Police and army bomb squads need a tracked bomb disposal robot that two people can lift from a van, and that then climbs to a flat, looks into a car and carries a suspect package away while the team stays in cover. A specialist maker of disposal equipment will sell it through national agents, who also do the repairs, so a worn or damaged unit must come off with ordinary tools.

The robot drives by radio in rain and dust. If power fails or someone presses stop, it must hold whatever it has lifted. Squads already own BB-2590 batteries (28.8 V, 294 Wh, 127 × 112 × 62 mm), and it must run on two of them.

The maker is a precision machining shop with a small assembly crew. It can pay for eight moulds at most, and its few fitters must finish two robots a week.

| Need | Target or limit |
|---|---|
| Output | 100 a year |
| Works cost | €35,000 |
| Mass, ready to run | 37 kg |
| Footprint for stair landings, aerials included, arm excluded | 820 × 620 mm |
| Stairs | 35°, steps of 196 × 280 mm |
| Speed on the level | 1.5 m/s |
| Lift at full reach, in any direction | 6 kg, steady on a 10° slope |
| Reach from the arm's first lifting joint | 1.1 m |
| Objects gripped | up to 140 mm across |
| Height of the main camera | 1.4 m |
| Running time, mixed work | 4 h |
| Sealing | IP65 |
| Upward pull on each carrying point | 380 N |
| Sideways knock just under the main camera | 100 N |

**Design reasoning**

**Stairs against a short footprint**

The stairs set the chassis. Steps of 196 × 280 mm put the nosings 342 mm apart. To rest on two of them at every moment, the robot needs 684 mm of straight track. With wheels 190 mm high over the cleats, one long track would measure 874 mm, and the landing allows 820.

So I keep the axles 507 mm apart and add a pair of short tracked flippers on the front axle, 248 mm to the tip's axle. Laid flat they bring the supported length to about 747 mm; folded back they add nothing. The aerials then set the length at 736 mm.

On a 35° stair, 42 kg pulls back with 42 × 9.81 × sin 35° = 236 N. Each track motor gives 0.54 Nm × 18 × 68/44 × 0.85 = 12.8 Nm at the wheel, and I count on 12.5. At 86.9 mm pitch radius the pair pulls 288 N continuously and 690 N at the 30 Nm peak. The lower run also rubs on a polyethylene strip, so a climb may pass the continuous rating for a short while.

One motor per flipper would let them move separately, but it adds another 1.35 kg gearmotor. I use one motor and a 20 mm cross shaft, running in bushes inside the hollow track shafts. Main wheel and flipper wheel share a flange, so the track motors drive the flipper belts too.

**Six kilos at arm's length**

The turret stands over the front axle. In the middle of the chassis it would lose about a quarter of a metre of reach past the nose.

At full stretch, with the jaws wide open, the load acts 1.24 m from the shoulder: 6 × 9.81 × 1.24 = 73 Nm. The arm itself adds about 48 Nm by my estimate, so the shoulder holds 121 Nm, or 123 with a thin object at the ends of nearly shut jaws. To balance that on the tracks alone, the remaining 35 kg would need its centre 0.35 m behind the front axle. With motors, turret and flippers all at the front, it hasn't. The flippers must therefore stand forward as feet during a heavy lift. I estimate 96 Nm on them. Their motor gives 0.21 × 230 × 55/17 × 0.65, about 100 Nm, and the clutch slips at 140. That margin is thin, and on a 10° slope facing down it may be gone; the brake then holds, up to the clutch's limit. What that slope asks of the flippers must be worked out against the 140 Nm before release.

For the turret I choose a worm. On a 10° slope it needs 121 × sin 10° = 21 Nm and has 50. The lead angle is 4.8°, so it holds without a brake, and it spares the cost of a fourth strain wave unit. The same worm wheel won't do at the shoulder: I estimate 365 MPa on its flanks at 50 Nm, and contact stress grows with the root of the load, so 121 Nm gives 568 MPa where the bronze bears 520. A larger wheel, with its worm beside it, won't go into a 94 mm drum.

Shoulder, elbow and wrist therefore get strain wave reducers, each with a frameless motor and a spring brake round a hollow shaft:

| Joint | Needs | Gives | Brake holds |
|---|---|---|---|
| Shoulder | 121 Nm | 140 Nm | 211 Nm |
| Elbow | 54 Nm | 72 Nm | 99 Nm |
| Wrist | 11 Nm from the load | 26 Nm | 38 Nm |

The links are drawn 6061 tubes, bonded and cross-pinned to milled ends. The 45 × 2 mm upper tube has a section modulus of 2,780 mm³, so 121 Nm gives 44 MPa. The pins lie parallel to the joint axes, where lifting puts no bending stress.

The gripper has parallel fingers on 88 mm links. They open to 164 mm and keep their pads square to the object. A self-locking screw drives them, so a power cut doesn't drop the package.

**Eyes above the work**

A camera post on the chassis would have to be more than a metre long and stand in the arm's way. I put the mast on the wrist, opposite the gripper: when the jaws point down, the camera stands 526 mm above the wrist. With the arm upright it reaches 213 + 570 + 480 + 518 mm, about 1.78 m. The links step sideways at elbow and wrist so that the mast can fold past them.

The price is that a gripper reaching straight ahead lays the mast back along the forearm. Two small wrist cameras and one on the turret watch the jaws then.

**Batteries, boxes and leads**

The batteries go inside the track loops, low down, which leaves the deck free. Each case comes off sideways with five screws. That is slow in the field, so a deck socket charges them in place.

The hull is milled from a 6061 billet. A casting needs a pattern, and its axle bores would still have to be machined. Pockets thin about a third of the side walls to 3 mm. The side frames are flat laser-cut sheet.

Moulds go where the numbers or the shape repay them: main wheels (400 a year), flipper wheels, two handed battery cases, tracks, flipper belts and jaw pads. That makes seven of the eight allowed. The five wrist and head covers would need five more, so they are printed in PA12.

The arm's supply and data run as loose cores in a 5 mm sleeve through the hollow joints, with slack lying in the tubes. Only the two wrist cameras have short leads in the open. A contactor cuts all motor power at stop, while radio and cameras stay alive.

**Building and repairing it**

The axle units are built on the bench and bolted to the hull. Drives, electronics, side frames, batteries, wheels and tracks follow. The turret arrives on its own base plate, the arm is built up on it, and the deck lid closes last. An M6 screw at the tail tensions each track. To change one, the flipper and its wheel come off first, and the rear wheel runs in by 14 mm. The turret, the shoulder's bearing plate and its reducer are reamed together for their dowels, so they must be replaced as a set.

**What holds and what doesn't**

The changes named below aren't in the model that follows yet, and they hold up its release.

- Mass: missed. My tally is about 42 kg against 37, with some 22 kg in the hull, batteries, electronics, tracks and their motors. Hull, arm base and shafts weigh only about 8 kg together, so all the metal pieces, the arm's included, must share in losing those 5 kg and whatever the side feet add, with their strength worked out again; if they can't, would the buyer accept more?
- Footprint: met, 736 × 557 mm over aerials and screw heads.
- Stairs: length and pull suffice on paper; grip on the nosings is to be tested. Whether the centre of mass stays between the nosings at 35°, and with the arm folded how, has still to be worked out. The belly clears the ground by 37 mm, but the side frames beside the tracks by only 18.
- Speed: met by calculation, 1,150°/s × 86.9 mm = 1.74 m/s.
- Lift: missed in some directions. I estimate that 6 kg at full reach is steady on 10° within 45° of ahead or astern, standing on the flippers. To the side it is missed: 3 kg at full reach, or 6 kg within 0.8 m of the turret. The computer weighs the load and stops a move beyond that. These limits are for 42 kg: a lighter chassis tips sooner and leans harder on the flippers, so both sums must be done again at the final mass. Tip tests must confirm them. A motor-driven foot on each side must widen the stance, lock without power and fold away within the 620 mm; its reach for 10°, and a place that leaves tracks and batteries free to come off, are still to be found, and it adds mass.
- Reach: met, 1.26 m with the jaws wide open and 1.30 m shut.
- Grip: met, 164 mm.
- Camera height: met, 1.78 m.
- Holding without power: met on paper by the brakes above, the flipper motor's up to its clutch's limit, the turret's worm and the gripper's screw. Not shown for tracks and wrist roll, whose brakes have no torque in the model yet. On a 35° stair with 6 kg aboard, each track brake needs 48 × 9.81 × sin 35° × 0.0869 / 2 / (18 × 68/44) = 0.42 Nm at its motor; the roll brake's torque must be worked out for an off-centre load.
- Repair with ordinary tools: met for batteries, tracks, wheels and flippers, and for electronics and track motors, which lift out once the deck lid or arm base is off, the motors after their screws are undone from below the hull. Missed for the flipper motor: its gear bars the way out, pinned to a cross shaft that is glued into the encoder's hub. A clamped hub must replace the glue. Missed for the arm's links: each is bonded and replaced whole, and its cores must first be freed from a plug with a contact extractor. Spring terminals that a small screwdriver opens must replace these plugs; whether they fit under the lids has to be worked out.
- Running time: to be tested. Two batteries give 588 Wh, or 147 W over four hours. Electronics, cameras and lamps take nearly 40 W of that.
- IP65: to be tested on hull, battery cases, arm, roll gears and head. A plain gap round the gripper's spindle would only shield the roll gears, so a lip seal there and a bead of sealant under the gear cover shut them in. The grip motor is sealed to the spindle's floor and on its own shaft. With a rim round the spindle's end, the palm would stand only 4.5 mm from the gear; centred by a short pilot in the spindle's bore it leaves 6 mm, enough for the 4 mm seal and 1 mm of air on each side. I estimate that the 45 mm lip presses with 28 N, so it drags with 28 × 0.5 × 0.0225 = 0.3 Nm, and the roll motor keeps 5.2 of its 5.5 Nm.
- Carrying: 380 N at the middle of the bar bends the 20 × 2 mm stainless handle with 48 Nm, which is 103 MPa where the tube leaves its foot, about half of yield. The foot's worse M5 screw sees about 2.3 kN, where class 8.8 has a proof load of 8.2 kN. Met on paper.
- Camera knock: 100 N puts 28 MPa in the mast and 106 MPa in the wrist bracket below it, well under 6061's yield of about 240 MPa. The printed neck and the pan actuator's bearing are to be tested.
- Radio: a mesh radio and two aerials are fitted; their range from cover into a building is to be tested.
- Output and moulds: seven moulds, within the limit. Two robots a week is to be proved on the first batch.
- Works cost: not costed; bought parts, machining and fitting hours must be added up against the €35,000 first. The turret worm, single flipper motor, flat side frames and printed covers serve it; the shoulder reducer, a special order to fit its drum, and the side feet work against it.

design.py (build123d, millimetres) builds the pieces and their assembly, and ends with product, the parts list, where each made piece names the folder of its shop programs. Its other words: bodies: what moves as one, the first standing still; joins: how the copies of a body hold; joints: a tree, each at 0 in the pose drawn; loops: pins that close a linkage; couples: gears, screws, belts and cables; rolls: how it runs on the floor; cables: drawn only; order: each copy with the way it comes from, and how far; show: about six seconds of the product at work; along: threaded on before the wire is fixed; yearly: how many are made in a year; spec: the ratings, loads, sizes and flows of such a product; drives: what moves each axis; tools: tool points with their payload; tolerances: datums, sizes and fits that matter, by piece. Part 1 of 4:

FILE: design.py
"""Tracked bomb disposal robot: two tracks, one pair of flippers, a seven-axis arm with gripper and camera head."""

from functools import partial
from math import acos, asin, atan, copysign, cos, degrees, pi, radians, sin, sqrt, tan
from typing import NamedTuple

from build123d import *


# ---------------------------------------------------------------- sizes
# The chassis has its origin in the middle of the rear axle: x right, y forward, z up.
NOSE_UP, FLIPPER_DOWN, YAW, UPPER_ARM_UP, FOREARM_UP, MAST_BACK, CAMERA_DOWN, JAW_ANGLE = 5, 31, -2, 50.2, 9.2, 17.5, 5.5, 50

# Tracks and belts
TOOTH_PITCH, WHEEL_TEETH, TIP_TEETH, FLIPPER_BELT_TEETH, TEETH_A_CLEAT = 13, 42, 11, 66, 3
WHEELBASE, FLIPPER_LENGTH, TRACK_R = 39 * TOOTH_PITCH, 248.4, 95
PITCH_R, TIP_PITCH_R = WHEEL_TEETH * TOOTH_PITCH / (2 * pi), TIP_TEETH * TOOTH_PITCH / (2 * pi)
BELT_IN, BELT_OUT, TOOTH_HIGH, GUIDE_HIGH, GUIDE_WIDE = 1.5, 2.5, 3, 6, 7
CORD_THICK, CORD_START = 1, 2  # a ply of aramid cords on the pitch line, from each side of the middle to the edge
TRACK_X, TRACK_WIDE, FLIPPER_X, FLIPPER_WIDE = 172, 80, 248, 52
WHEEL_R, RIM_R, HUB_R, SPOKES, SPOKE_SWEEP, SPOKE_THICK, DRAFT = PITCH_R - BELT_IN, 79.6, 31, 24, 20, 1.8, 0.6
WHEEL_ANGLE, GUIDE_FLOOR = 270 - NOSE_UP, WHEEL_R - GUIDE_HIGH - 0.3
WHEEL_BOLT_CIRCLE, FLANGE_D, FLANGE_FACE, NOSE_D, WEB_THICK, CLAMP_THICK, SLEEVE_D = 44, 54, 192, 34, 4.3, 3.5, 8
WHEEL_WEB = FLANGE_FACE + WEB_THICK
HUB_FILLET, RIM_FILLET = 1.6, 0.8  # at the spokes' ends; more at the rim would make a section that sinks
FLIPPER_WHEEL_OUT, WHEEL_GATE_R = 264, RIM_R + 3.2  # the gate lies on the side of a tooth, which seats on nothing
RAIL_Y, RAIL_LOW, STRIP_THICK, STRIP_SINK = 255, TOOTH_HIGH - WHEEL_R + 0.3, 6, 3
STRIP_SCREWS = [(x, y) for x in (20, 64) for y in (-125, 0, 125)]

# Flippers: y to the tip, z outward from the robot's middle
ARM_IN, ARM_OUT, WEB_BACK, WEB_FACE, SPOKE_FACE, COVER_THICK = 266, 274, 262, 264, 273, 2
TIP_AXLE_D, FORK_WIDE, FORK_NOSE, BRIDGE_Y, TIP_JACK = 15, 15.1, FLIPPER_LENGTH - 11, 217, 30
PLATE_SCREWS = [(s * x, y) for s in (1, -1) for x, y in ((33, 106), (14, 220))]
SHOE_SCREWS = [(s * x, y) for s in (1, -1) for x, y in ((22, 104), (18, 174))]
SHOE_IN, SHOE_FLOOR, SHOE_WALL, SHOE_START, SHOE_END = 226, 4, 7.5, 72, 222
SHOE_GROOVE = (GUIDE_WIDE + 2, GUIDE_HIGH - TOOTH_HIGH + 0.3)

# Hull
HULL_X, TAIL, STEP, NOSE = 126, -58, 380, 590
KEEL, BAY_FLOOR, DRIVE_FLOOR, DECK, HULL_TOP, GASKET, FOAM = -58, -55, -53, 6, 45, 1, 1.5  # the foam is squeezed into a rebate, metal meets metal
BAY_X, DRIVE_X, PAD_TOP, DECK_REBATE, BASE_REBATE = 116, 117, -47, 3.5, 2.1
NOSE_R, LIP_Y, LIP_LOW = 38, NOSE + 4, 28  # the chin stays inside the track's face; the lip takes the arm base's front screws
NOSE_STEPS = [(563, DRIVE_FLOOR), (568, -51), (571, -49), (574, -47), (577, -44), (580, -40), (583, -33)]  # the floor follows the chin in milled steps
BAY_FRONT, DRIVE_REAR, DRIVE_FRONT = STEP - 9.5, STEP + 10, NOSE_STEPS[-1][0]
LID_X = HULL_X - 0.6  # deck lid and arm base lift out between the side frames
SIDE_POCKETS = [(74, 236, -50, -8), (268, 376, -50, -8)], [(394, 437, -50, 29), (549, 581, -38, 29)]
WINDOW_Y, WINDOW_X, WINDOW_D, WINDOW_LOW, WINDOW_HIGH = 361, 74, 63, -44, -3  # cable way through the cross wall
DECK_SCREWS = [(s * 122.2, y) for s in (1, -1) for y in (-44, 93, 230, 367)] + [(0, -52), (0, STEP - 3.5)]
LIP_SCREWS = [(x, LIP_Y - 5) for x in (-75, -25, 25, 75)]
BASE_SCREWS = [(s * 122, y) for s in (1, -1) for y in (399, 490, 575)] + [(x, STEP + 4.5) for x, _ in LIP_SCREWS]  # all four edges are held down on the seal
BASE_DOWELS = [(s * 122, 545) for s in (1, -1)]
FRAME_SCREWS = [(y, z) for y in (67, 445) for z in (-14, -40)] + [(252, -45)]
CASE_SCREWS, CASE_BANDS = [(y, z) for y in (95, 279) for z in (-47, 52)] + [(341, 24)], [(108, 124), (134, 210), (226, 262)]
CASE_GASKET, CASE_GAP, CASE_EAR, EAR_WIDE, EAR_SET = 3, 2, 4, 18, 1.5  # feet under the ears stop the case with its foam squeezed by a third
CASE_FACE, CASE_FILLET = 65.2, 1.2  # inside corners are rounded with half the wall
CASE_GATE = (0, CASE_SCREWS[0][0] + EAR_SET - EAR_WIDE / 2, CASE_SCREWS[0][1])  # on the tip of the lower rear ear
STANDOFF_D, SLOT_PLATE_THICK = 7.1, 1  # M4 self-clinching standoffs take the screws' pull past the ears
RAIL_SCREWS = [(RAIL_Y + 60 * k, -69) for k in range(-2, 3)]
RUN_IN, RUN_OUT = 14, 4  # each tensioner runs in far enough for its belt's guide to pass over a wheel's teeth
SLIDER_SLOTS = [(s * y, z) for s in (1, -1) for y, z in ((30, -13), (20, -43))]
SLIDER_SCREWS, SLIDER_END = [(y + (RUN_IN - RUN_OUT) / 2, z) for y, z in SLIDER_SLOTS], 44.5  # a key reaches them between the spokes
PANEL_SCREWS = [(z, x) for x in (-85, 85) for z in (-12, -38)]
TAIL_PORTS, LIGHT_BAR_AT, ANTENNA_PORTS, NOSE_PORT = [(-22, -42), (-22, 42)], (-22, 0), [(-10, -101), (-10, 101)], (10, 0)
PORT_D, TAIL_INSIDE = 16.2, -45.5  # a camera or lamp is turned upright in its port, and then locked by its nut
GLAND_AT, GLAND_THREAD, JACK_X, JACK_Z = (252, -22), 8, 119.5, -28
MAIN_SWITCH_AT, STOP_BUTTON_AT, CHARGE_SOCKET_AT = (45, 85), (92, 215), (-92, 80)
FRAME_THICK, PANEL_THICK, LID_THICK, SLIDER_THICK = 4, 4, 3, 10
AXLE_SEAT_D, AXLE_BOLT_CIRCLE = 53, 66
# Electronics in the bay: middle x, y; width, length, height
RADIO, COMPUTER, CONTACTOR = (-55, 25, 80, 60, 18), (52, 25, 90, 60, 22), (58, 160, 36, 44, 26)
FUSE_BLOCK, BRANCH_BLOCK, TRACK_DRIVER, FLIPPER_DRIVER = (0, 250, 80, 40, 20), (-80, 236, 50, 30, 20), (58, 308, 90, 64, 22), (-58, 308, 90, 64, 22)
BOARD_AT, BOARD_SIZE, BOARD_THICK = (-42, 150), (110, 90), 1.6
BOARD_HOLES = [(x, y) for x in (-50, 50) for y in (-40, 40)]
BOARD_PLUGS = {"battery": (-32, 37), "main switch": (-12, 37), "stop button": (14, 37), "contactor": (32, 37), "radio": (-32, -37), "lamp": (-14, -37), "computer": (28, -37)}

# Gears in the hull
TRACK_MODULE, TRACK_PINION, TRACK_GEAR, FLIPPER_MODULE, FLIPPER_PINION, FLIPPER_GEAR, BACKLASH = 1.25, 44, 68, 1.5, 17, 55, 0.1
TRACK_MOTOR_X, TRACK_MOTOR_Z, TRACK_LEADS, FLIPPER_MOTOR_X, FLIPPER_MOTOR_Z, FLIPPER_LEADS = 92, -22, 65, 60, -26, 127
ENCODER_X, PLATE_THICK, PLATE_FEET, BRACKET_FEET, FLIPPER_FACE = -90, 10, (22, -22), (-22, -40), 18
FLIPPER_GEAR_X, OUTER_WALL = FLIPPER_MOTOR_X + PLATE_THICK + 2, PLATE_THICK + FLIPPER_FACE + 4
TRACK_MOTOR_Y = WHEELBASE - sqrt((TRACK_MODULE * (TRACK_PINION + TRACK_GEAR) / 2) ** 2 - TRACK_MOTOR_Z**2)
FLIPPER_MOTOR_Y = WHEELBASE + sqrt((FLIPPER_MODULE * (FLIPPER_PINION + FLIPPER_GEAR) / 2) ** 2 - FLIPPER_MOTOR_Z**2)
GEAR_PIN_X, FLIPPER_HUB, SHAFT_END, KEY_START, KEY_LENGTH, SPACER = 94.5, 228, 269.3, 228.3, 40, 29
SHAFT_SHOULDER, GEAR_KEY_START, GEAR_KEY_LENGTH, SEAL_LAND = FLIPPER_HUB - 1.5, 105, 14, (38, 178, 184)

# Handles
HANDLE_AT, HANDLE_D, HANDLE_WALL, HANDLE_BEND, HANDLE_LEAN = (111, 430, 56), 20, 2, 30, 55
HANDLE_POST, HANDLE_REACH, HANDLE_BAR, HANDLE_PIN = 26, 30, 160, 9  # a straight between the two bends for the bender's clamp

# Turret
TURRET_Y, BASE_TOP, TURRET_FOOT, SHOULDER_X, SHOULDER_Z = 520, 54, 70, -15, 118
SLEW_OUTER_CIRCLE, SLEW_INNER_CIRCLE = 83, 45  # crossed roller ring 35 x 95 x 15: eight holes for M4 on each
WORM_MODULE, WORM_D, WORM_TEETH, WORM_X, WORM_Z, WORM_LENGTH = 1.5, 18, 48, -45.2, 27, 30
WORM_ANGLE = asin(WORM_MODULE / WORM_D)
WORM_LEAD = pi * WORM_MODULE / cos(WORM_ANGLE)
BRACKET_EARS, BRACKET_DOWELS = [(x, y) for x in (-24, 24) for y in (-37, 37)], [(-15, -23), (-15, 23)]  # the dowels set the mesh; the first takes the worm's thrust
DOWEL_SLOT_WIDE, DOWEL_SLOT_PLAY = 6.02, 0.75  # the second stands in a slot that points at the first
SLEW_DOWELS, SLEW_DOWEL_IN = [(0, s * SLEW_INNER_CIRCLE / 2) for s in (1, -1)], 8  # carry the torque from the worm wheel through hub and ring into the turret
WORM_SEAT_D, WORM_SHIM = 28.01, 0.5  # the 7001s slide in their seat, and a shim under the motor's pilot sets their preload
WORM_MOTOR_SCREWS = [(x, y) for x in (-15, 15) for y in (-12.5, 12.5)]
TURRET_D, TURRET_MOUTH, TURRET_FACE, TURRET_CUP, TURRET_CAMERA_WIDE = 94, 21.5, -62, -70, 42
HOUSING_SCREWS, TURRET_WAY = [(41, 6), (0, -41.5), (-38, -17)], (-38, 0)
NOSE_SCREWS = [(12, 84), (-36, 84)]
DRUM_SEAMS, SEAM_WIDE, SEAM_DEEP = (3, 12), 1.5, 0.6

# Arm
# The links step to the right at elbow and wrist, so that mast and head swing past both tubes and the elbow
UPPER_ARM, FOREARM, SPIGOT = 570, 480, 40
UPPER_TUBE_D, FORE_TUBE_D, MAST_D, TUBE_WALL, MAST_WALL, GLUE_GAP = 45, 40, 35, 2, 1.5, 0.2
ROOT_END, ELBOW_END, HUB_END, WRIST_END = 72, 62, 66, 52  # from each joint's axis to where its tube starts
ROOT_PLANE, ELBOW_PLANE, HUB_PLANE, WRIST_PLANE = 45, -27.5, 27, -30  # each tube's middle, along the joint's axis
ROOT_CABLE, HUB_CABLE = 57, 29  # where the cable turns from the joint's axis into the tube
UPPER_TUBE, FORE_TUBE = UPPER_ARM - ROOT_END - ELBOW_END, FOREARM - HUB_END - WRIST_END


class Joint(NamedTuple):
    """A strain wave joint. Its z runs along the axis toward the output, from the reducer's mounting face."""

    name: str
    ratio: int
    gear_d: float
    gear_l: float
    bolt_circle: float
    out_d: float
    out_circle: float
    out_bolt: int
    out_count: int
    stator_d: float
    stator_bore: float
    stator_l: float
    cavity_d: float
    lid_circle: float
    brake_d: float
    inlet_angle: float

    @property
    def back(self):
        return -3.5 - self.stator_l

    @property
    def cup(self):
        return self.gear_l - 12

    @property
    def lead_r(self):
        return self.brake_d / 2 + 2.5


SHOULDER = Joint("Shoulder", 160, 85, 52, 75, 66, 52, 6, 6, 69, 42, 28, 72, 73, 56, 180)  # size 25, long cup
ELBOW = Joint("Elbow", 160, 82, 24, 75, 66, 52, 5, 6, 69, 42, 18, 66, 73, 48, 90)  # size 25, flat
WRIST = Joint("Wrist", 120, 64, 24, 57, 48, 38, 4, 4, 50, 31, 18, 53, 60, 39, 90)
BRAKE_SCREW_Z, BRAKE_FACE, RING_FACE, DRIVE_FACE, DRIVE_BACK, TERMINAL_Z, INLET_Z = -16.5, -17.5, -19.5, -21, -22.6, -25, -18.8  # from the stator's rear face
LID_FACE, WAVE_FLAT, TUBE_BUSH, TRUNK_D, CORE_D = ELBOW.back - 28.5, 6.7, 8, 5, 1.5
CABLE_TUBE_D, CABLE_TUBE_BORE = 9.97, 7.8  # ground; 0.04 of play in the bush once that is pressed in
FLOATING_SEAT_D, SHIM_GAP, ROTOR_PLAY = 24.02, 1, 0.05  # the rotor's front 6802 slides in its seat, up to a shim that takes the wave generator's pull
REDUCER_DOWEL_CIRCLE, REDUCER_DOWEL_END, REDUCER_DOWEL_L, SEAL_THICK = 76, -12, 20, 0.5  # six dowels carry the shoulder's torque into the turret
REAMER_WAY = 5  # their holes are reamed through reducer, bearing plate and turret while the three are bolted together; sealant then shuts each way
# The trunk's plugs and their raised headers are Micro-Fit 3.0, 8 ways: width, length, height; each plug's wire end, and the way it points
PLUG, HEADER, PLUG_PROUD, HEADER_RISE = (12.9, 14, 8.3), (15.6, 10, 8.3), 7.4, 3
PLUG_Z, PLUG_IN, PLUG_OUT = DRIVE_BACK - HEADER_RISE - HEADER[2] / 2, ((13.5, 5.4), 270), ((-3.9, -3.9), 225)
CUP_BORE, CUP_DEEP = 49, 10  # the lids are cupped over the plugs

# Wrist: x from the wrist joint's output face, z along the mast
MAST_X, ROLL_X, ROLL_MODULE, ROLL_GEAR, ROLL_PINION, ROLL_MOTOR_ANGLE = 12, 32, 1, 50, 24, 70
ROLL_CENTRES = ROLL_MODULE * (ROLL_GEAR + ROLL_PINION) / 2
ROLL_MOTOR_AT = (ROLL_X + ROLL_CENTRES * cos(radians(ROLL_MOTOR_ANGLE)), ROLL_CENTRES * sin(radians(ROLL_MOTOR_ANGLE)))
ROLL_SEAT_D = 47.01  # the lower 61807 comes pressed on the spindle, and slides into its seat
WRIST_SIDE, WRIST_REAR, WRIST_FRONT, BOSS_LOW, BOSS_TOP, WRIST_TOP = 61, -29, 51, -38, -17, 45
WRIST_CAMERA_AT, SOCKET_SCREWS = (18, -41), [(x, y) for x in (-7, 2.5) for y in (-24, 24)]
SIDE_CAMERA_AT, GROMMET_AT = (-11, 58), (14, 14)  # a second camera sees the jaws at the rolls where the palm hides them from the first
FLANGE_SCREWS = [(x, y) for x in (17, 28) for y in (-24, 24)]  # draw the cover up to the mast socket's flange
GEAR_COVER_SCREWS, WRIST_COVER_SCREWS = [(4, -23), (55, -23), (8, 40)], [(-19, -27.5), (19, -27.5)]
DRIVER_LID_SCREWS, WRIST_DRIVER_SCREWS = [(-4, 14), (39, 52), (-4, 95.5), (30, 95.5)], [(2, 84), (28, 84)]
PALM_SCREWS = [(x, y) for x in (-9, 9) for y in (-15.6, 15.6)]

# Gripper: x across the jaws
OUTER_PIVOT, INNER_PIVOT, LINK, LEVER, LEVER_SET = (44, -78), (18, -104), 88, 20, 27
LINK_THICK, FORK_THICK, FORK_PLAY, JAW_FACE, JAW_OPEN, SCREW_PITCH = 12, 22, 0.4, 8, 55, 1.25
PAD_THICK, PAD_WIDE, PAD_LONG, FINGER_TIP = 6, 28, 40, -56
JAW_SHUT = degrees(asin((JAW_FACE - INNER_PIVOT[0]) / LINK))

# Mast and head: z along the mast from the wrist axis
MAST_FOOT, MAST_TOP, CAP_THICK, HEAD_WIDE, HEAD_DEEP, TILT_Z, TILT_X = 51, 385, 5, 74, 54, 526, -8
SERVO_D, SERVO_L, SERVO_OUT, SERVO_CIRCLE, SERVO_OUT_CIRCLE = 50, 44, 49, 43, 20
NECK_FOOT = MAST_TOP + CAP_THICK + SERVO_OUT
PAN_COVER_SCREWS, NECK_SCREWS = [(x, y) for x in (-30, 30) for y in (-20, 20)], [(NECK_FOOT + 4, x) for x in (-24, 0, 24)]
CAMERA_LEFT, CAMERA_SIDE, CAMERA_THICK, LENS_AT, HEAD_LAMP_AT = -38, TILT_X + SERVO_OUT, 5, (28, 16), (28, -21)
SHELL_SCREWS, ZOOM_SCREWS, ZOOM_REAR_SCREWS = [(36, 48), (120, 56), (126, -42), (72, -21)], [(60, 28), (110, 28)], [(30, -4), (30, 12)]
CABLE_GROOVE, NECK_RIBS, PURGE_PORT = (7, 3.4), (476, 491), (30, -22)
SHELL_REAR = [(30, 13), (72, -29), (93, -29), (118, -54)]  # looking down, the first slope clears the neck and the second the pan cover's corners
PAN_COVER_TOP_D, PAN_COVER_BEVEL = 83, (3.5, 9)  # the camera plate swings over the cover's bevelled corners

# Metric screws: pitch, clearance hole, cap head
PITCH = {2.5: 0.45, 3: 0.5, 4: 0.7, 5: 0.8, 6: 1, 8: 1.25}
CLEAR = {2.5: 2.9, 3: 3.4, 4: 4.5, 5: 5.5, 6: 6.6, 8: 9}
CAP_HEAD = {2.5: 4.5, 3: 5.5, 4: 7, 5: 8.5, 6: 10}
TIGHT = 0.02  # dowel holes and bearing seats are reamed or bored so much under size
BUTTON_HEAD = {2.5: (4.7, 1.4), 3: (5.7, 1.65), 4: (7.6, 2.2), 5: (9.5, 2.75), 6: (10.5, 3.3), 8: (14, 4.4)}

# ---------------------------------------------------------------- features
CUT, CENTRE = Mode.SUBTRACT, [(0, 0)]
ALONG_X, ALONG_Y = Plane.YZ, Plane.ZX  # points on them are (y, z) and (z, x)


def polar(r, angle):
    return r * cos(radians(angle)), r * sin(radians(angle))


def circle_of(count, diameter, start=0):
    return [polar(diameter / 2, start + 360 * k / count) for k in range(count)]


def outline(*corners):
    """A face through corners (x, y) or (x, y, radius)."""
    with BuildSketch() as sketch:
        with BuildLine():
            Polyline([c[:2] for c in corners], close=True)
        make_face()
        for x, y, *radius in corners:
            if radius and radius[0]:
                fillet(sketch.vertices().sort_by_distance((x, y, 0))[0], radius[0])
    return sketch.sketch


def rectangle(x0, x1, y0, y1, radius=0):
    return outline((x0, y0, radius), (x1, y0, radius), (x1, y1, radius), (x0, y1, radius))


def disc(d, at=(0, 0)):
    with BuildSketch() as sketch:
        with Locations(at):
            Circle(d / 2)
    return sketch.sketch


def blended(first, second, radius):
    """Two faces as one, with a radius in the corners where their outlines cross."""
    rims = first.face().outer_wire(), second.face().outer_wire()
    with BuildSketch() as sketch:
        add([first, second])
        fillet([v for v in sketch.vertices() if all(rim.distance_to(v) < 1e-6 for rim in rims)], radius)
    return sketch.sketch


def drum_and_neck(radius, x0, x1, end, blend):
    """A round head with a neck along +y, blended where the two meet."""
    with BuildSketch() as sketch:
        Circle(radius)
        add(rectangle(x0, x1, 0, end))
        fillet([v for v in sketch.vertices() if 1 < v.Y < end - 1], blend)
    return sketch.sketch


def pad(face, z0, z1, on=Plane.XY, mode=Mode.ADD):
    extrude(on.offset(z0) * face, amount=z1 - z0, dir=on.z_dir, mode=mode)


def block(x0, x1, y0, y1, z0, z1, radius=0, mode=Mode.ADD):
    pad(rectangle(min(x0, x1), max(x0, x1), y0, y1, radius), z0, z1, mode=mode)


def turn(profile, at=CENTRE, on=Plane.XY, mode=Mode.ADD):
    """Revolves a closed profile of (diameter, z) or (diameter, z, chamfer) about each of the points."""
    points, corners = [Vector(p[0] / 2, 0, p[1]) for p in profile], []
    for k, (point, given) in enumerate(zip(points, profile)):
        beside = points[k - 1], points[(k + 1) % len(points)]
        corners += [point + (p - point).normalized() * given[2] for p in beside] if len(given) > 2 else [point]
    ring = Solid.revolve(Face(Wire.make_polygon(corners)), 360, Axis.Z)
    with Locations(*[on.location * Pos(x, y) for x, y in at]):
        add(ring, mode=mode)


def boss(d, z0, z1, at=CENTRE, on=Plane.XY, bore=0):
    turn([(bore, z0), (d, z0), (d, z1), (bore, z1)], at, on)


def hole(d, z0, z1, at=CENTRE, on=Plane.XY):
    turn([(0, z0), (d, z0), (d, z1), (0, z1)], at, on, CUT)


def seat(d, mouth, floor, at=CENTRE, on=Plane.XY, lead=0.5):
    """A bore with a lead-in chamfer."""
    way = 1 if floor > mouth else -1
    turn([(0, mouth), (d + 2 * lead, mouth), (d, mouth + way * lead), (d, floor), (0, floor)], at, on, CUT)


def tapped(m, mouth, end, at=CENTRE, on=Plane.XY):
    """A blind thread, with the core hole running on under it."""
    way, core = 1 if end > mouth else -1, m - PITCH[m]
    under = end + way * 2.5 * PITCH[m]
    turn([(0, mouth), (m, mouth), (m, end), (core, end), (core, under), (0, under + way * 0.18 * core)], at, on, CUT)


def counterbore(m, mouth, floor, end, at=CENTRE, on=Plane.XY):
    head = CAP_HEAD[m] + 0.5
    turn([(0, mouth), (head, mouth), (head, floor), (CLEAR[m], floor), (CLEAR[m], end), (0, end)], at, on, CUT)


def countersink(m, mouth, end, at=CENTRE, on=Plane.XY):
    way, head = 1 if end > mouth else -1, 2.24 * m
    turn([(0, mouth), (head, mouth), (CLEAR[m], mouth + way * (head - CLEAR[m]) / 2), (CLEAR[m], end), (0, end)], at, on, CUT)


def spigot(tube_bore, bore, start, floor, x, z):
    """A hollow spigot along +y for a bonded tube, with the hole for its cross pin."""
    d, end = tube_bore - GLUE_GAP, start + SPIGOT
    turn([(0, start), (d, start), (d, end, 0.8), (0, end)], [(z, x)], ALONG_Y)
    hole(bore, floor, end, [(z, x)], ALONG_Y)
    hole(4 - TIGHT, z - d / 2 - 1, z + d / 2 + 1, [(x, start + SPIGOT / 2)])


def keyway(width, to, z0, z1):
    block(-width / 2, width / 2, 0, to, z0, z1, mode=CUT)


def key_seat(width, floor, z0, z1, side=1):
    """A tight, round-ended seat for a DIN 6885 key, on the shaft's +y or -y side."""
    pad(slot((z0 + width / 2, 0), (z1 - width / 2, 0), width - TIGHT), side * floor, side * (floor + 10), ALONG_Y, CUT)


def slot(a, b, width):
    with BuildSketch() as sketch:
        SlotCenterPoint(((a[0] + b[0]) / 2, (a[1] + b[1]) / 2), b, width)
    return sketch.sketch


def gear_face(teeth, module, helix=0, shift=0):
    """Involute teeth at 20 degrees, the first on +y; shift moves their profile outward."""
    pitch = module * teeth / 2 / cos(helix)
    base, tip, root = pitch * cos(radians(20)), pitch + module + shift, pitch - 1.25 * module + shift
    involute = lambda r: tan(acos(min(base / r, 1))) - acos(min(base / r, 1))
    half = lambda r: degrees(pi / teeth / 2 + (shift * tan(radians(20)) - BACKLASH / 2) / pitch + involute(pitch) - involute(r))
    foot, edges = max(base, root), []
    for k in range(teeth):
        middle = 90 + 360 * k / teeth
        rising, falling = ([polar(r, middle + s * half(r)) for r in (root, foot, (foot + tip) / 2, tip)] for s in (-1, 1))
        for flank in rising, falling:
            edges += [Edge.make_three_point_arc(*flank[1:])] + [Edge.make_line(*flank[:2]) for _ in range(foot > root)]
        edges.append(Edge.make_three_point_arc(rising[3], polar(tip, middle), falling[3]))
        edges.append(Edge.make_line(falling[0], polar(root, middle + 360 / teeth - half(root))))
    return Face(Wire(edges))


# ---------------------------------------------------------------- hull
def ears_of(unit):
    x, y, _, length, _ = unit
    return [(x, y - length / 2 - 5), (x, y + length / 2 + 5)]


def bay_opening(wider=0):
    right = [(110, TAIL_INSIDE, 8.5), (110, 66, 6), (BAY_X, 78, 12), (BAY_X, BAY_FRONT, 10.5)]
    opening = outline(*right, *[(-x, y, r) for x, y, r in right[::-1]])
    return offset(opening, wider, mode=Mode.PRIVATE) if wider else opening


def drive_opening(wider=0, front=DRIVE_FRONT):
    return rectangle(-DRIVE_X - wider, DRIVE_X + wider, DRIVE_REAR - wider, front + wider, 10.5 + wider)


def axle_screws():
    return [(WHEELBASE + y, z) for y, z in circle_of(4, AXLE_BOLT_CIRCLE, 45)]


def motor_feet(feet, *walls):
    """The screws under walls that start at these x, y."""
    return [(x + copysign(PLATE_THICK / 2, x), y + foot) for x, y in walls for foot in feet]


BRACKET_WALLS = [(FLIPPER_MOTOR_X + x, FLIPPER_MOTOR_Y) for x in (0, OUTER_WALL)]
ENCODER_FEET = [(ENCODER_X + 6, WHEELBASE + s * 10) for s in (1, -1)]
BAY_PADS = [p for unit in (RADIO, COMPUTER, CONTACTOR, FUSE_BLOCK, BRANCH_BLOCK, TRACK_DRIVER, FLIPPER_DRIVER) for p in ears_of(unit)]
BAY_PADS += [(BOARD_AT[0] + x, BOARD_AT[1] + y) for x, y in BOARD_HOLES]


def make_hull():
    with BuildPart() as part:
        nose = (NOSE, KEEL, NOSE_R), (NOSE, LIP_LOW), (LIP_Y, LIP_LOW), (LIP_Y, HULL_TOP)
        side = outline((TAIL, KEEL + 7), (TAIL + 7, KEEL), *nose, (STEP, HULL_TOP), (STEP, DECK), (TAIL + 3, DECK), (TAIL, DECK - 3))
        pad(side, -HULL_X, HULL_X, ALONG_X)
        pad(bay_opening(), BAY_FLOOR, DECK, mode=CUT)
        pad(bay_opening(DECK_REBATE), DECK - GASKET, DECK, mode=CUT)
        for front, floor in NOSE_STEPS:
            pad(drive_opening(front=front), floor, HULL_TOP, mode=CUT)
        pad(outline((-88, 394, 10.5), (88, 394, 10.5), (88, 489, 10.5), (56, 489, 5), (56, 550, 10.5), (-72, 550, 10.5), (-72, 489, 5), (-88, 489, 10.5)), BAY_FLOOR, DRIVE_FLOOR, mode=CUT)
        pad(slot((-WINDOW_X, WINDOW_Y), (WINDOW_X, WINDOW_Y), WINDOW_D), WINDOW_LOW, WINDOW_HIGH, mode=CUT)
        boss(10, BAY_FLOOR, PAD_TOP, BAY_PADS)
        tapped(3, PAD_TOP, PAD_TOP - 7.2, BAY_PADS)
        tapped(3, DECK, DECK - 6, DECK_SCREWS)
        tapped(4, HULL_TOP, HULL_TOP - 8.5, BASE_SCREWS)
        tapped(5, HULL_TOP, HULL_TOP - 12.5, LIP_SCREWS)
        hole(4 - TIGHT, HULL_TOP - 9, HULL_TOP, BASE_DOWELS)
        countersink(5, KEEL, DRIVE_FLOOR, motor_feet(PLATE_FEET, (TRACK_MOTOR_X, TRACK_MOTOR_Y), (-TRACK_MOTOR_X, TRACK_MOTOR_Y)) + motor_feet(BRACKET_FEET, *BRACKET_WALLS))
        countersink(3, KEEL, DRIVE_FLOOR, ENCODER_FEET)
        for s in (1, -1):
            wall = s * HULL_X
            for pockets, inside in zip(SIDE_POCKETS, (BAY_X, DRIVE_X)):
                for pocket in pockets:
                    pad(rectangle(*pocket, 8.5), wall, s * (inside + 3), ALONG_X, CUT)
            seat(AXLE_SEAT_D, wall, s * DRIVE_X, [(WHEELBASE, 0)], ALONG_X)
            hole(4, wall, s * BAY_X, axle_screws() + FRAME_SCREWS[2:], ALONG_X)
            tapped(4, wall, wall - s * 7.5, FRAME_SCREWS[:2], ALONG_X)
            hole(12, wall, s * BAY_X, [GLAND_AT], ALONG_X)  # M12 x 1.5 cable gland
            hole(20, wall, s * (BAY_X + GLAND_THREAD), [GLAND_AT], ALONG_X)
            tapped(5, wall, wall - s * 11.5, SLIDER_SCREWS, ALONG_X)
            pad(rectangle(-10 - RUN_OUT, 10 + RUN_IN, JACK_Z - 7, JACK_Z + 7, 4.2), wall, wall - s * 13, ALONG_X, CUT)  # for the slider's lug
            hole(CLEAR[6], TAIL, 0, [(JACK_Z, s * JACK_X)], ALONG_Y)
        hole(PORT_D, TAIL, TAIL_INSIDE, TAIL_PORTS, ALONG_Y)
        hole(CLEAR[6], TAIL, TAIL_INSIDE, [LIGHT_BAR_AT], ALONG_Y)
        hole(10, TAIL, -42, ANTENNA_PORTS, ALONG_Y)  # M10 x 1
        tapped(3, TAIL, TAIL + 7, PANEL_SCREWS, ALONG_Y)
        hole(PORT_D, DRIVE_FRONT, NOSE, [NOSE_PORT], ALONG_Y)
    return part.part


def deck_outline():
    return rectangle(-LID_X, LID_X, TAIL + 3, STEP - 0.3, 2)


def make_deck_lid():
    with BuildPart() as part:
        pad(deck_outline(), 0, LID_THICK)
        hole(CLEAR[3], 0, LID_THICK, DECK_SCREWS)
        hole(16, 0, LID_THICK, [MAIN_SWITCH_AT, STOP_BUTTON_AT, CHARGE_SOCKET_AT])  # M16 x 1
    return part.part


def make_deck_gasket():
    with BuildPart() as part:
        pad(bay_opening(DECK_REBATE - 0.3), 0, FOAM)
        pad(bay_opening(-2), 0, FOAM, mode=CUT)
    return part.part


def make_base_gasket():
    with BuildPart() as part:
        pad(drive_opening(BASE_REBATE - 0.3), 0, FOAM)
        pad(drive_opening(-2.5), 0, FOAM, mode=CUT)
    return part.part


def make_tail_panel():
    with BuildPart() as part:
        block(-48, -2, -92, 92, 0, PANEL_THICK, 5)
        hole(CLEAR[3], 0, PANEL_THICK, PANEL_SCREWS)
        hole(PORT_D, 0, PANEL_THICK, TAIL_PORTS)
        hole(6.2, 0, PANEL_THICK, [LIGHT_BAR_AT])
    return part.part


def make_side_frame():
    """Lies flat as (y, z) of the chassis."""
    with BuildPart() as part:
        notch = SLIDER_END + RUN_IN + 1
        pad(outline((-30, 22, 4), (notch, 22, 6), (notch, -58, 6), (100, -77, 10), (412, -77, 10), (464, -50, 6), (464, 64, 10), (10, 64, 20), (-30, 42, 6)), 0, FRAME_THICK)
        for y in range(122, 243, 20):
            pad(slot((y, 22), (y, 44), 10), 0, FRAME_THICK, mode=CUT)
        pad(rectangle(300, 420, -46, 0, 10), 0, FRAME_THICK, mode=CUT)
        hole(22, 0, FRAME_THICK, [GLAND_AT])
        hole(CLEAR[4], 0, FRAME_THICK, FRAME_SCREWS)
        hole(CLEAR[5], 0, FRAME_THICK, RAIL_SCREWS)
        hole(STANDOFF_D, 0, FRAME_THICK, CASE_SCREWS)
    return part.part


def make_battery_gasket():
    """Lies flat as (y, z) of the chassis; soft foam that seals the case's rim and the gland, and cushions the battery's edges."""
    with BuildPart() as part:
        pad(outline((101, -59, 4), (273, -59, 4), (273, 2.5, 2), (335, 2.5, 6), (335, 45.5, 6), (273, 45.5, 2), (273, 64, 4), (101, 64, 4)), 0, CASE_GASKET)
        pad(outline((109, -49, 3), (238, -49, 3), (238, 9, 3), (255, 9, 3), (255, 55, 3), (109, 55, 3)), 0, CASE_GASKET, mode=CUT)
        hole(9, 0, CASE_GASKET, FRAME_SCREWS[-1:])
        hole(15.5, 0, CASE_GASKET, [GLAND_AT])
    return part.part


def make_slot_plate():
    """Lies flat as (y, z) of the chassis; bonded over the side frame's slots inside the battery case."""
    with BuildPart() as part:
        block(111, 253, 11, 54, 0, SLOT_PLATE_THICK, 4)
    return part.part


def drafted(face, high):
    extrude(ALONG_X * face, amount=high, dir=(1, 0, 0), taper=DRAFT)


def case_pocket(face, deep):
    with BuildPart() as core:
        drafted(face, deep)
        fillet(core.edges().group_by(Axis.X)[-1], CASE_FILLET)
    add(core.part, mode=CUT)


def battery_case():
    """x from its rim; every wall is drafted."""
    with BuildPart() as part:
        bay = rectangle(102, 272, -56.4, 62.4, 4)
        drafted(bay, CASE_FACE)
        drafted(blended(bay, rectangle(266, 334, 4, 44, 6), CASE_FILLET), 64)
        for y0, y1 in CASE_BANDS:
            drafted(rectangle(y0, y1, -57.6, 63.6, 2), 70)
        roots = part.edges().filter_by(Axis.Z).filter_by_position(Axis.X, CASE_FACE - 0.1, CASE_FACE + 0.1)
        fillet(roots.sort_by(Axis.Y)[1:-1], CASE_FILLET)
        for z in range(-40, 33, 18):
            drafted(rectangle(140, 204, z, z + 2.4, 1), 71.2)
        for z in 12, 33:
            drafted(rectangle(280, 329, z, z + 3.6, 1), 69)
        for y, z in CASE_SCREWS:
            inward = 1 if y < CASE_BANDS[0][0] else -1
            drafted(slot((y + EAR_SET * inward, z), (y + 8 * inward, z), EAR_WIDE), CASE_EAR)
            turn([(0, 0), (11, 0), (10.8, -CASE_GAP), (0, -CASE_GAP)], [(y, z)], ALONG_X)
            for rib in z - EAR_WIDE / 2 + 1.4, z + EAR_WIDE / 2 - 1.4:
                loft([ALONG_X.offset(x) * rectangle(*sorted((y + start * inward, y + 13 * inward)), rib - half, rib + half) for x, start, half in ((CASE_EAR - 1, 0, 1), (26, 10, 0.7))])
        case_pocket(rectangle(104.4, 269.6, -54, 60, 2.2), 62.6)  # BB-2590 bay, 127 x 112 x 62
        case_pocket(rectangle(260, 331.5, 6.5, 41.5, 3.5), 61.5)
        for y0, y1 in CASE_BANDS:
            case_pocket(rectangle(y0 + 2.5, y1 - 2.5, -55.1, 61.1, 2.2), 67.4)
        for z in -56, 51:
            extrude(ALONG_X.offset(68) * rectangle(232.4, 234.2, z, z + 11), amount=30, dir=(-1, 0, 0), taper=DRAFT)  # stops for the battery
        hole(STANDOFF_D + 0.5, -CASE_GAP, CASE_EAR, CASE_SCREWS, ALONG_X)
    return part.part


def make_right_battery_case():
    return battery_case()


def make_left_battery_case():
    return mirror(battery_case(), Plane.YZ)


def make_slide_rail():
    """Carries the track's lower run on its wear strip; x from the side frame's face, y from its middle screw."""
    with BuildPart() as part:
        low = RAIL_LOW + STRIP_THICK
        pad(outline((0, -140), (76, -140, 6), (76, 140, 6), (0, 140)), low, low + 4)
        block(0, 8, -140, 140, low, -61)
        for y in -90, -35, 35, 90:
            block(20, 64, y - 20, y + 20, low, low + 4, 6.5, CUT)
        hole(4, low, low + 4, STRIP_SCREWS)
        hole(5, 0, 8, [(y - RAIL_Y, z) for y, z in RAIL_SCREWS], ALONG_X)
    return part.part


def make_wear_strip():
    with BuildPart() as part:
        top, guide = RAIL_LOW + STRIP_THICK, TRACK_X - HULL_X - FRAME_THICK
        block(3, 76, -150, 150, RAIL_LOW, top)
        chamfer(part.edges().filter_by(Axis.X).group_by(Axis.Z)[0], 4)
        block(guide - 4.5, guide + 4.5, -150, 150, RAIL_LOW, RAIL_LOW + GUIDE_HIGH - TOOTH_HIGH + 0.3, mode=CUT)
        hole(8.5, RAIL_LOW, RAIL_LOW + STRIP_SINK, STRIP_SCREWS)
        hole(CLEAR[4], RAIL_LOW, top, STRIP_SCREWS)
    return part.part


def handle_path():
    lean, r = radians(HANDLE_LEAN), HANDLE_BEND
    heading, back = Vector(sin(lean), 0, cos(lean)), Vector(0, -1, 0)
    post = Vector(0, 0, HANDLE_POST)
    bent = post + Vector(r - r * cos(lean), 0, r * sin(lean))
    out = bent + heading * HANDLE_REACH
    bar = out + (heading + back) * r
    return post, bent, out, bar, bar + back * HANDLE_BAR


def handle():
    post, bent, out, bar, end = handle_path()
    with BuildPart() as part:
        with BuildLine() as path:
            Line((0, 0, 0), post)
            TangentArc(post, bent, tangent=(0, 0, 1))
            Line(bent, out)
            TangentArc(out, bar, tangent=out - bent)
            Line(bar, end)
        with BuildSketch():
            Circle(HANDLE_D / 2)
            Circle(HANDLE_D / 2 - HANDLE_WALL, mode=CUT)
        sweep(path=path.wire())
        hole(4 - TIGHT, -HANDLE_D, HANDLE_D, [(0, HANDLE_PIN)], ALONG_X)
    return part.part


def make_right_handle():
    return handle()


def make_left_handle():
    return mirror(handle(), Plane.YZ)


def make_handle_foot():
    with BuildPart() as part:
        block(-14, 14, -23, 23, -2, 18, 5)
        seat(HANDLE_D + GLUE_GAP, 18, 0)
        counterbore(5, 18, 7, -2, [(0, -16.5), (0, 16.5)])
        hole(4 - TIGHT, -14, 14, [(0, HANDLE_PIN)], ALONG_X)
    return part.part


# ---------------------------------------------------------------- tracks and wheels; round pieces have z outward from the robot's middle
def pitch_line(centres, far_r):
    """Round a wheel at the origin and one at y = centres: where it starts, its length, places on it and bands along it."""
    slope = asin((PITCH_R - far_r) / centres)
    start, run = pi / 2 - slope, centres * cos(slope)
    near, far = PITCH_R * (pi + 2 * slope), far_r * (pi - 2 * slope)
    length = near + far + 2 * run

    def station(s, out=0):
        s %= length
        if s < near + run:
            angle, centre, r, on = start + min(s, near) / PITCH_R, 0, PITCH_R, max(s - near, 0)
        else:
            s -= near + run
            angle, centre, r, on = -start + min(s, far) / far_r, centres, far_r, max(s - far, 0)
        return Location((centre + (r + out) * cos(angle) - on * sin(angle), (r + out) * sin(angle) + on * cos(angle)), degrees(angle))

    def band(inner, outer):
        rims = []
        for out in outer, inner:
            p = [station(s, out).position for s in (0, near / 2, near, near + run, near + run + far / 2, near + run + far)]
            rims.append(Wire([Edge.make_three_point_arc(*p[:3]), Edge.make_line(*p[2:4]), Edge.make_three_point_arc(*p[3:]), Edge.make_line(p[5], p[0])]))
        return Face(rims[0], rims[1:])

    return start, length, station, band


def cord_ply(centres, far_r, width):
    *_, band = pitch_line(centres, far_r)
    with BuildPart() as part:
        pad(band(-CORD_THICK / 2, CORD_THICK / 2), 0, width / 2 - CORD_START, ALONG_X)
    return part.part


def cord_places(width):
    return Pos(CORD_START, 0, 0), Pos(-width / 2, 0, 0)


def belt(centres, far_r, teeth, width, first, notched=False):
    """A toothed belt, vulcanised round its cords, with a cleat at the angle first on the wheel at the origin.
    A guide that bends round a small roller is notched into one lug for each tooth."""
    start, length, station, band = pitch_line(centres, far_r)
    places = [station(PITCH_R * (radians(first) - start) + k * length / teeth) for k in range(teeth)]
    root, crest, top = -BELT_IN - TOOTH_HIGH, -BELT_IN - GUIDE_HIGH, TRACK_R - PITCH_R
    with BuildPart() as part:
        with BuildSketch() as side:
            add(band(-BELT_IN, BELT_OUT))
            with Locations(*places):
                add(outline((root, -2), (-BELT_IN + 0.5, -3.4), (-BELT_IN + 0.5, 3.4), (root, 2)))
            with Locations(*places[::TEETH_A_CLEAT]):
                add(outline((1, -4), (top, -2), (top, 2), (1, 4)))
        extrude(ALONG_X * side.sketch, amount=width / 2, both=True)
        with BuildSketch() as guide:
            add(band(0 if notched else crest, BELT_OUT + 1.5))
            if notched:
                with Locations(*places):
                    add(outline((crest, -3), (-BELT_IN + 0.5, -4.2), (-BELT_IN + 0.5, 4.2), (crest, 3)))
        pad(guide.sketch, -GUIDE_WIDE / 2, GUIDE_WIDE / 2, ALONG_X)
        with Locations(*cord_places(width)):
            add(cord_ply(centres, far_r, width), mode=CUT)
    return part.part


def make_main_track():
    return belt(WHEELBASE, PITCH_R, WHEEL_TEETH + 2 * WHEELBASE // TOOTH_PITCH, TRACK_WIDE, WHEEL_ANGLE)


def make_flipper_belt():
    return belt(FLIPPER_LENGTH, TIP_PITCH_R, FLIPPER_BELT_TEETH, FLIPPER_WIDE, WHEEL_ANGLE + FLIPPER_DOWN - 360 / WHEEL_TEETH, notched=True)


WHEEL_BOLTS = circle_of(6, WHEEL_BOLT_CIRCLE, 90)


def spoked_wheel(z0, z1, parting, face):
    """Rim, teeth and swept spokes, drafted both ways from the guide groove; face is the profile inside the rim."""
    slope, reach = tan(radians(DRAFT)), max(z1 - parting, parting - z0) + 1
    lean, half = reach * slope, GUIDE_WIDE / 2 + 0.5
    rim = lambda z: (2 * (WHEEL_R - abs(z - parting) * slope), z)
    turn([*face, rim(z1), rim(parting + half), (2 * GUIDE_FLOOR, parting + half), (2 * GUIDE_FLOOR, parting - half), rim(parting - half), rim(z0)])
    under, low, high = 2 * GUIDE_FLOOR - 4.4, parting - half - 2.2, parting + half + 2.2
    with BuildPart(mode=Mode.PRIVATE) as bead:  # the wall under the groove
        turn([(under, parting), (under + 0.3, high), (2 * RIM_R + 2, high), (2 * RIM_R + 2, low), (under + 0.3, low)])
    spoke = Edge.make_three_point_arc(polar(20, 0), polar(50, SPOKE_SWEEP * 0.3), polar(RIM_R + 3, SPOKE_SWEEP * 1.07))
    with BuildSketch() as gaps:
        Circle(RIM_R + lean)
        Circle(HUB_R - lean, mode=CUT)
        with PolarLocations(0, 2, 0, 720 / SPOKES):
            SlotArc(spoke, SPOKE_THICK, mode=CUT)
    window = gaps.faces().sort_by(SortBy.AREA)[0]
    for radius, ends in (HUB_FILLET, slice(0, 2)), (RIM_FILLET, slice(-2, None)):
        window = window.fillet_2d(radius, window.vertices().sort_by_distance((0, 0, 0))[ends])
    root = WHEEL_R - TOOTH_HIGH - 0.3 - lean
    tooth_gap = outline((root, -2.3 - lean), (WHEEL_R + 1.5, -4.4 - lean), (WHEEL_R + 1.5, 4.4 + lean), (root, 2.3 + lean))
    for shape, count in (window, SPOKES), (tooth_gap, WHEEL_TEETH):
        lower = extrude(Pos(0, 0, parting - reach) * Rot(0, 0, 90) * shape, amount=reach, dir=(0, 0, 1), taper=DRAFT, mode=Mode.PRIVATE)
        cores = [lower, lower.mirror(Plane.XY.offset(parting))]
        with PolarLocations(0, count):
            add([core - bead.part for core in cores], mode=CUT)


def notched_web(z):
    """The pilot bore, and a notch for each of the clamp ring's sleeves."""
    hole(NOSE_D + 0.2, z, z + WEB_THICK)
    for x, y in WHEEL_BOLTS:
        pad(slot((x / 2, y / 2), (x, y), SLEEVE_D + 0.1), z, z + WEB_THICK, mode=CUT)


def make_main_wheel():
    with BuildPart() as part:
        inside = 2 * RIM_R + 2
        spoked_wheel(134, 210, TRACK_X, [(inside, 134), (inside - 16, 142), (56, 142), (55, FLANGE_FACE), (0, FLANGE_FACE), (0, WHEEL_WEB), (2 * HUB_R + 1, WHEEL_WEB), (2 * HUB_R + 12, 204), (inside, 210)])
        notched_web(FLANGE_FACE)
    return part.part


def make_flipper_wheel():
    with BuildPart() as part:
        inside, floor = 2 * RIM_R + 2, WHEEL_WEB + WEB_THICK
        spoked_wheel(222, FLIPPER_WHEEL_OUT, FLIPPER_X, [(inside, 222), (inside - 16, 224), (2 * HUB_R - 1.4, 224), (2 * HUB_R - 2, WHEEL_WEB), (0, WHEEL_WEB), (0, floor), (54, floor), (55.3, WEB_BACK - 3), (inside - 6, WEB_BACK - 3), (inside - 1, FLIPPER_WHEEL_OUT)])
        notched_web(WHEEL_WEB)
    return part.part


def clamp_ring(webs):
    """Holds the wheels' webs; its sleeves stand on the flange, take the screws' pull past the nylon and drive it as dogs."""
    with BuildPart() as part:
        face = FLANGE_FACE + webs * WEB_THICK
        boss(FLANGE_D - 1, face, face + CLAMP_THICK, bore=NOSE_D + 0.2)
        boss(SLEEVE_D, FLANGE_FACE, face, WHEEL_BOLTS)
        hole(CLEAR[5], FLANGE_FACE, face + CLAMP_THICK, WHEEL_BOLTS)
    return part.part


def make_idler_clamp_ring():
    return clamp_ring(1)

def make_drive_clamp_ring():
    return clamp_ring(2)


def make_axle_housing():
    with BuildPart() as part:
        pilot, bore = AXLE_SEAT_D - 0.04, 47 - TIGHT  # 61807 seats
        turn([(bore, 118, 0.5), (pilot, 118, 0.5), (pilot, HULL_X), (76, HULL_X), (76, 132, 0.5), (53, 132), (53, 183, 0.5), (bore, 183, 0.5), (bore, 171), (44, 171), (44, 127), (bore, 127)])
        hole(CLEAR[4], HULL_X, 132, circle_of(4, AXLE_BOLT_CIRCLE, 45))
    return part.part


def make_drive_shaft():
    """Its wall is too thin for one 10 x 8 key, so it has two flat ones."""
    with BuildPart() as part:
        nose, (land, start, end) = NOSE_D - 0.05, SEAL_LAND
        turn([(25, 99.6, 0.5), (34.96, 99.6, 0.5), (34.96, 102.4), (33, 102.4), (33, 104), (34.96, 104), (34.96, 120), (35.01, 120.5), (35.01, start), (land, start, 0.3), (land, end),
              (FLANGE_D, end, 0.5), (FLANGE_D, FLANGE_FACE, 0.5), (nose, FLANGE_FACE), (nose, 210, 0.8), (26, 210, 0.5), (26, 205.5), (25, 205.5, 0.3)])
        for side in 1, -1:
            key_seat(6, 15, GEAR_KEY_START, GEAR_KEY_START + GEAR_KEY_LENGTH, side)
        hole(5, end, FLANGE_FACE, WHEEL_BOLTS)
    return part.part


def make_track_gear():
    with BuildPart() as part:
        pad(gear_face(TRACK_GEAR, TRACK_MODULE), 104, 116)
        boss(38, 116, 120)  # bears on the bearing's inner ring; the keyways cut clean through it
        turn([(50, 104), (72, 104), (72, 111), (50, 111)], mode=CUT)
        seat(35, 120, 104)
        for side in 1, -1:
            keyway(6, side * 19.2, 104, 120)
    return part.part


def pinion(teeth, module, z0, z1, bore, key):
    with BuildPart() as part:
        pad(gear_face(teeth, module), z0, z1)
        seat(bore + 0.05, z0, z1, lead=0.3)  # keyed, and held by retaining compound
        keyway(key, bore / 2 + key * 0.45, z0, z1)
    return part.part


def make_track_pinion():
    return pinion(TRACK_PINION, TRACK_MODULE, 12, 24, 12, 4)


def make_flipper_pinion():
    return pinion(FLIPPER_PINION, FLIPPER_MODULE, PLATE_THICK + 2, OUTER_WALL - 2, 12, 4)


MOTOR_SCREWS = circle_of(4, 40, 45)


def tap_feet(foot, feet, *walls):
    tapped(5, foot, foot - 10.5, [(y, z + PLATE_THICK / 2) for y in feet for z in walls], ALONG_X)


def make_motor_plate():
    """x points down, z along the motor's shaft."""
    with BuildPart() as part:
        foot = TRACK_MOTOR_Z - DRIVE_FLOOR
        pad(outline((foot, -28), (foot, 28), (-26, 28, 18), (-26, -28, 18)), 0, PLATE_THICK)
        tap_feet(foot, PLATE_FEET, 0)
        seat(26, 0, PLATE_THICK)
        counterbore(4, PLATE_THICK, 5.5, 0, MOTOR_SCREWS)
    return part.part


def make_motor_bracket():
    """The flipper pinion runs between the gear motor on one wall and a bearing in the other; its foot reaches back, clear of the hull's chin."""
    with BuildPart() as part:
        foot, end = FLIPPER_MOTOR_Z - DRIVE_FLOOR, OUTER_WALL + PLATE_THICK
        pad(outline((foot, -46), (foot, 26, 29), (-26, 26, 18), (-26, -28, 18), (2, -28, 8.5), (12, -46, 3)), 0, end)
        block(-26, foot - 8, -46, 26, PLATE_THICK, OUTER_WALL, mode=CUT)
        tap_feet(foot, BRACKET_FEET, 0, OUTER_WALL)
        seat(30, 0, PLATE_THICK)
        hole(28 - TIGHT, OUTER_WALL, end - 2)  # 6001 seat
        hole(24, end - 2, end)
        counterbore(4, end, 5.5, 0, MOTOR_SCREWS)
    return part.part


def make_slider():
    """Lies flat as (y, z) of the chassis; a screw from the tail draws its lug back and so tensions the track."""
    with BuildPart() as part:
        right, half = [(36, -52, 4), (36, -24, 4.2), (SLIDER_END, -18, 3), (SLIDER_END, -7, 4), (12, 16, 10)], (RUN_IN + RUN_OUT) / 2
        pad(outline(*right, *[(-y, z, r) for y, z, r in right[::-1]]), 0, SLIDER_THICK)
        for y, z in SLIDER_SLOTS:
            pad(slot((y - half, z), (y + half, z), CLEAR[5]), 0, SLIDER_THICK, mode=CUT)
        block(-8, 8, JACK_Z - 6, JACK_Z + 6, -12.5, 0)
        hole(16, 0, SLIDER_THICK)  # M16 x 1
        hole(6, -8, 8, [(JACK_Z, JACK_X - HULL_X)], ALONG_X)
    return part.part


def make_rear_axle():
    with BuildPart() as part:
        turn([(0, 126.5), (16, 126.5, 0.8), (16, 134), (14.4, 134), (14.4, 136), (26, 136), (26, 148, 0.5), (19, 148), (19, 160), (15.01, 160), (15.01, 202, 0.5), (0, 202)])  # ends 1 inside its bearing, so that the end screw clamps
        tapped(6, 202, 190)
        hole(5.5, -13, 13, [(0, 142)], ALONG_X)  # for a tommy bar
    return part.part


def make_idler_hub():
    with BuildPart() as part:
        nose, bore = NOSE_D - 0.05, 28 - TIGHT  # 6902 seats
        turn([(bore, 155, 0.5), (35, 155, 0.5), (35, 184), (FLANGE_D, 184, 0.5), (FLANGE_D, FLANGE_FACE, 0.5), (nose, FLANGE_FACE), (nose, 210, 0.8), (bore, 210, 0.5), (bore, 196), (25, 196), (25, 196 - SPACER), (bore, 196 - SPACER)])
        hole(5, 184, FLANGE_FACE, WHEEL_BOLTS)
    return part.part


def make_bearing_spacer():
    """Takes the end screw's pull from one inner ring to the other, past the balls."""
    with BuildPart() as part:
        turn([(15.1, 0, 0.3), (17.8, 0), (17.8, SPACER), (15.1, SPACER, 0.3)])
    return part.part


# ---------------------------------------------------------------- flippers
def make_flipper_shaft():
    with BuildPart() as part:
        right = [(19.96, SHAFT_SHOULDER, 0.2), (17.98, SHAFT_SHOULDER), (17.98, SHAFT_END, 0.5), (0, SHAFT_END)]
        turn([(d, -z, *c) for d, z, *c in right[::-1]] + right)
        for s in (1, -1):
            tapped(8, s * SHAFT_END, s * (SHAFT_END - 16.5))
            for side in 1, -1:
                key_seat(6, 5.5, *sorted((s * KEY_START, s * (KEY_START + KEY_LENGTH))), side)
        hole(6 - TIGHT, -10, 10, [(0, GEAR_PIN_X)], ALONG_X)
    return part.part


def make_flipper_gear():
    with BuildPart() as part:
        start, end = FLIPPER_GEAR_X, FLIPPER_GEAR_X + FLIPPER_FACE
        pad(gear_face(FLIPPER_GEAR, FLIPPER_MODULE), start, end)
        turn([(0, end), (32, end), (32, 99.3, 0.5), (0, 99.3)])
        turn([(32, start), (66, start), (66, end - 6), (32, end - 6)], mode=CUT)
        seat(20, start, 99.3)
        hole(6 - TIGHT, -16, 16, [(0, GEAR_PIN_X)], ALONG_X)
    return part.part


def make_flipper_frame():
    """The spoked root covers the flipper wheel, and a web behind the spokes ties them together.
    The tip's axle slides in a fork, where a jack screw in the bridge pushes it out."""
    with BuildPart() as part:
        with BuildSketch() as arm:
            add(outline((-52, 50), (52, 50), (17, FORK_NOSE), (-17, FORK_NOSE)))
            with Locations((0, FORK_NOSE)):
                Circle(17)
            add(slot((0, FLIPPER_LENGTH - RUN_IN), (0, FLIPPER_LENGTH + 10), FORK_WIDE), mode=CUT)
            fillet(arm.vertices().group_by(Axis.Y)[-1], 0.8)
        pad(blended(disc(163), arm.sketch, 8), ARM_IN, ARM_OUT)
        boss(154, WEB_BACK, ARM_IN)
        boss(36, FLIPPER_HUB, WEB_BACK)
        turn([(38, SPOKE_FACE), (152, SPOKE_FACE), (152, ARM_OUT), (38, ARM_OUT)], mode=CUT)
        hole(26, 270, ARM_OUT)
        step = 360 / SPOKES
        window = outline((*polar(24.5, -4.2), 1.6), (*polar(50, SPOKE_SWEEP * 0.3 - step / 2 + 1.4), 40), (*polar(75, SPOKE_SWEEP * 0.8 - step / 2 + 0.9), 2.2),
                         (*polar(75, SPOKE_SWEEP * 0.8 + step / 2 - 0.9), 2.2), (*polar(50, SPOKE_SWEEP * 0.3 + step / 2 - 1.4), 40), (*polar(24.5, 4.8), 1.6))
        with BuildSketch() as windows:
            with PolarLocations(0, SPOKES):
                add(window)
        pad(windows.sketch, WEB_FACE, SPOKE_FACE, mode=CUT)
        pad(outline((-22, 116, 6), (22, 116, 6), (16, 167, 6), (-16, 167, 6)), ARM_IN, ARM_OUT, mode=CUT)
        block(-11, 11, 182, BRIDGE_Y, ARM_IN, ARM_OUT, 5.5, CUT)
        hole(4, BRIDGE_Y, FLIPPER_LENGTH - RUN_IN, [((ARM_IN + ARM_OUT) / 2, 0)], ALONG_Y)
        seat(18, FLIPPER_HUB, 270)
        for side in 1, -1:
            keyway(6, side * 11.8, FLIPPER_HUB, ARM_OUT)
        hole(3, ARM_IN, ARM_OUT, PLATE_SCREWS)
        hole(4, ARM_IN, ARM_OUT, SHOE_SCREWS)
    return part.part


def shoe_edge(y, inset=0):
    """How far from the flipper's middle the shoe's face lies, just under the teeth of the belt's straight run."""
    slope = asin((PITCH_R - TIP_PITCH_R) / FLIPPER_LENGTH)
    return (-RAIL_LOW - inset - y * sin(slope)) / cos(slope)


def shoe_plan(start, end, inset=0):
    return outline(*[(s * shoe_edge(y, inset), y) for s, y in ((-1, start), (1, start), (1, end), (-1, end))])


def make_flipper_shoe():
    with BuildPart() as part:
        with BuildSketch() as plan:
            add(shoe_plan(SHOE_START, SHOE_END))
            Circle(WHEEL_R + 3.5, mode=CUT)
            add(disc(39, (0, FLIPPER_LENGTH - RUN_IN)), mode=CUT)
            fillet(plan.vertices(), 4)
        pad(plan.sketch, SHOE_IN, ARM_IN)
        with BuildSketch() as pockets:
            add(shoe_plan(SHOE_START, SHOE_END - 10, SHOE_WALL))
            Circle(WHEEL_R + 8.5, mode=CUT)
            for y in 118, 158:
                add(rectangle(-60, 60, y, y + 4), mode=CUT)
            fillet(pockets.vertices(), 5.5)
        pad(pockets.sketch, SHOE_IN, ARM_IN - SHOE_FLOOR, mode=CUT)
        block(-10, 10, 187, SHOE_END - 10, SHOE_IN, ARM_IN, 5.5, CUT)  # room for a spanner on the jack screw
        wide, deep = SHOE_GROOVE
        pad(shoe_plan(0, FLIPPER_LENGTH, -1) - shoe_plan(0, FLIPPER_LENGTH, deep), FLIPPER_X - wide / 2, FLIPPER_X + wide / 2, mode=CUT)
        hole(CLEAR[4], ARM_IN - SHOE_FLOOR, ARM_IN, SHOE_SCREWS)
    return part.part


def make_flipper_plate():
    with BuildPart() as part:
        pad(outline((-44, 92), (44, 92), (18, 228), (-18, 228)), 0, COVER_THICK)
        hole(200, 0, COVER_THICK)
        hole(46, 0, COVER_THICK, [(0, FLIPPER_LENGTH - 3)])
        hole(CLEAR[3], 0, COVER_THICK, PLATE_SCREWS)
    return part.part
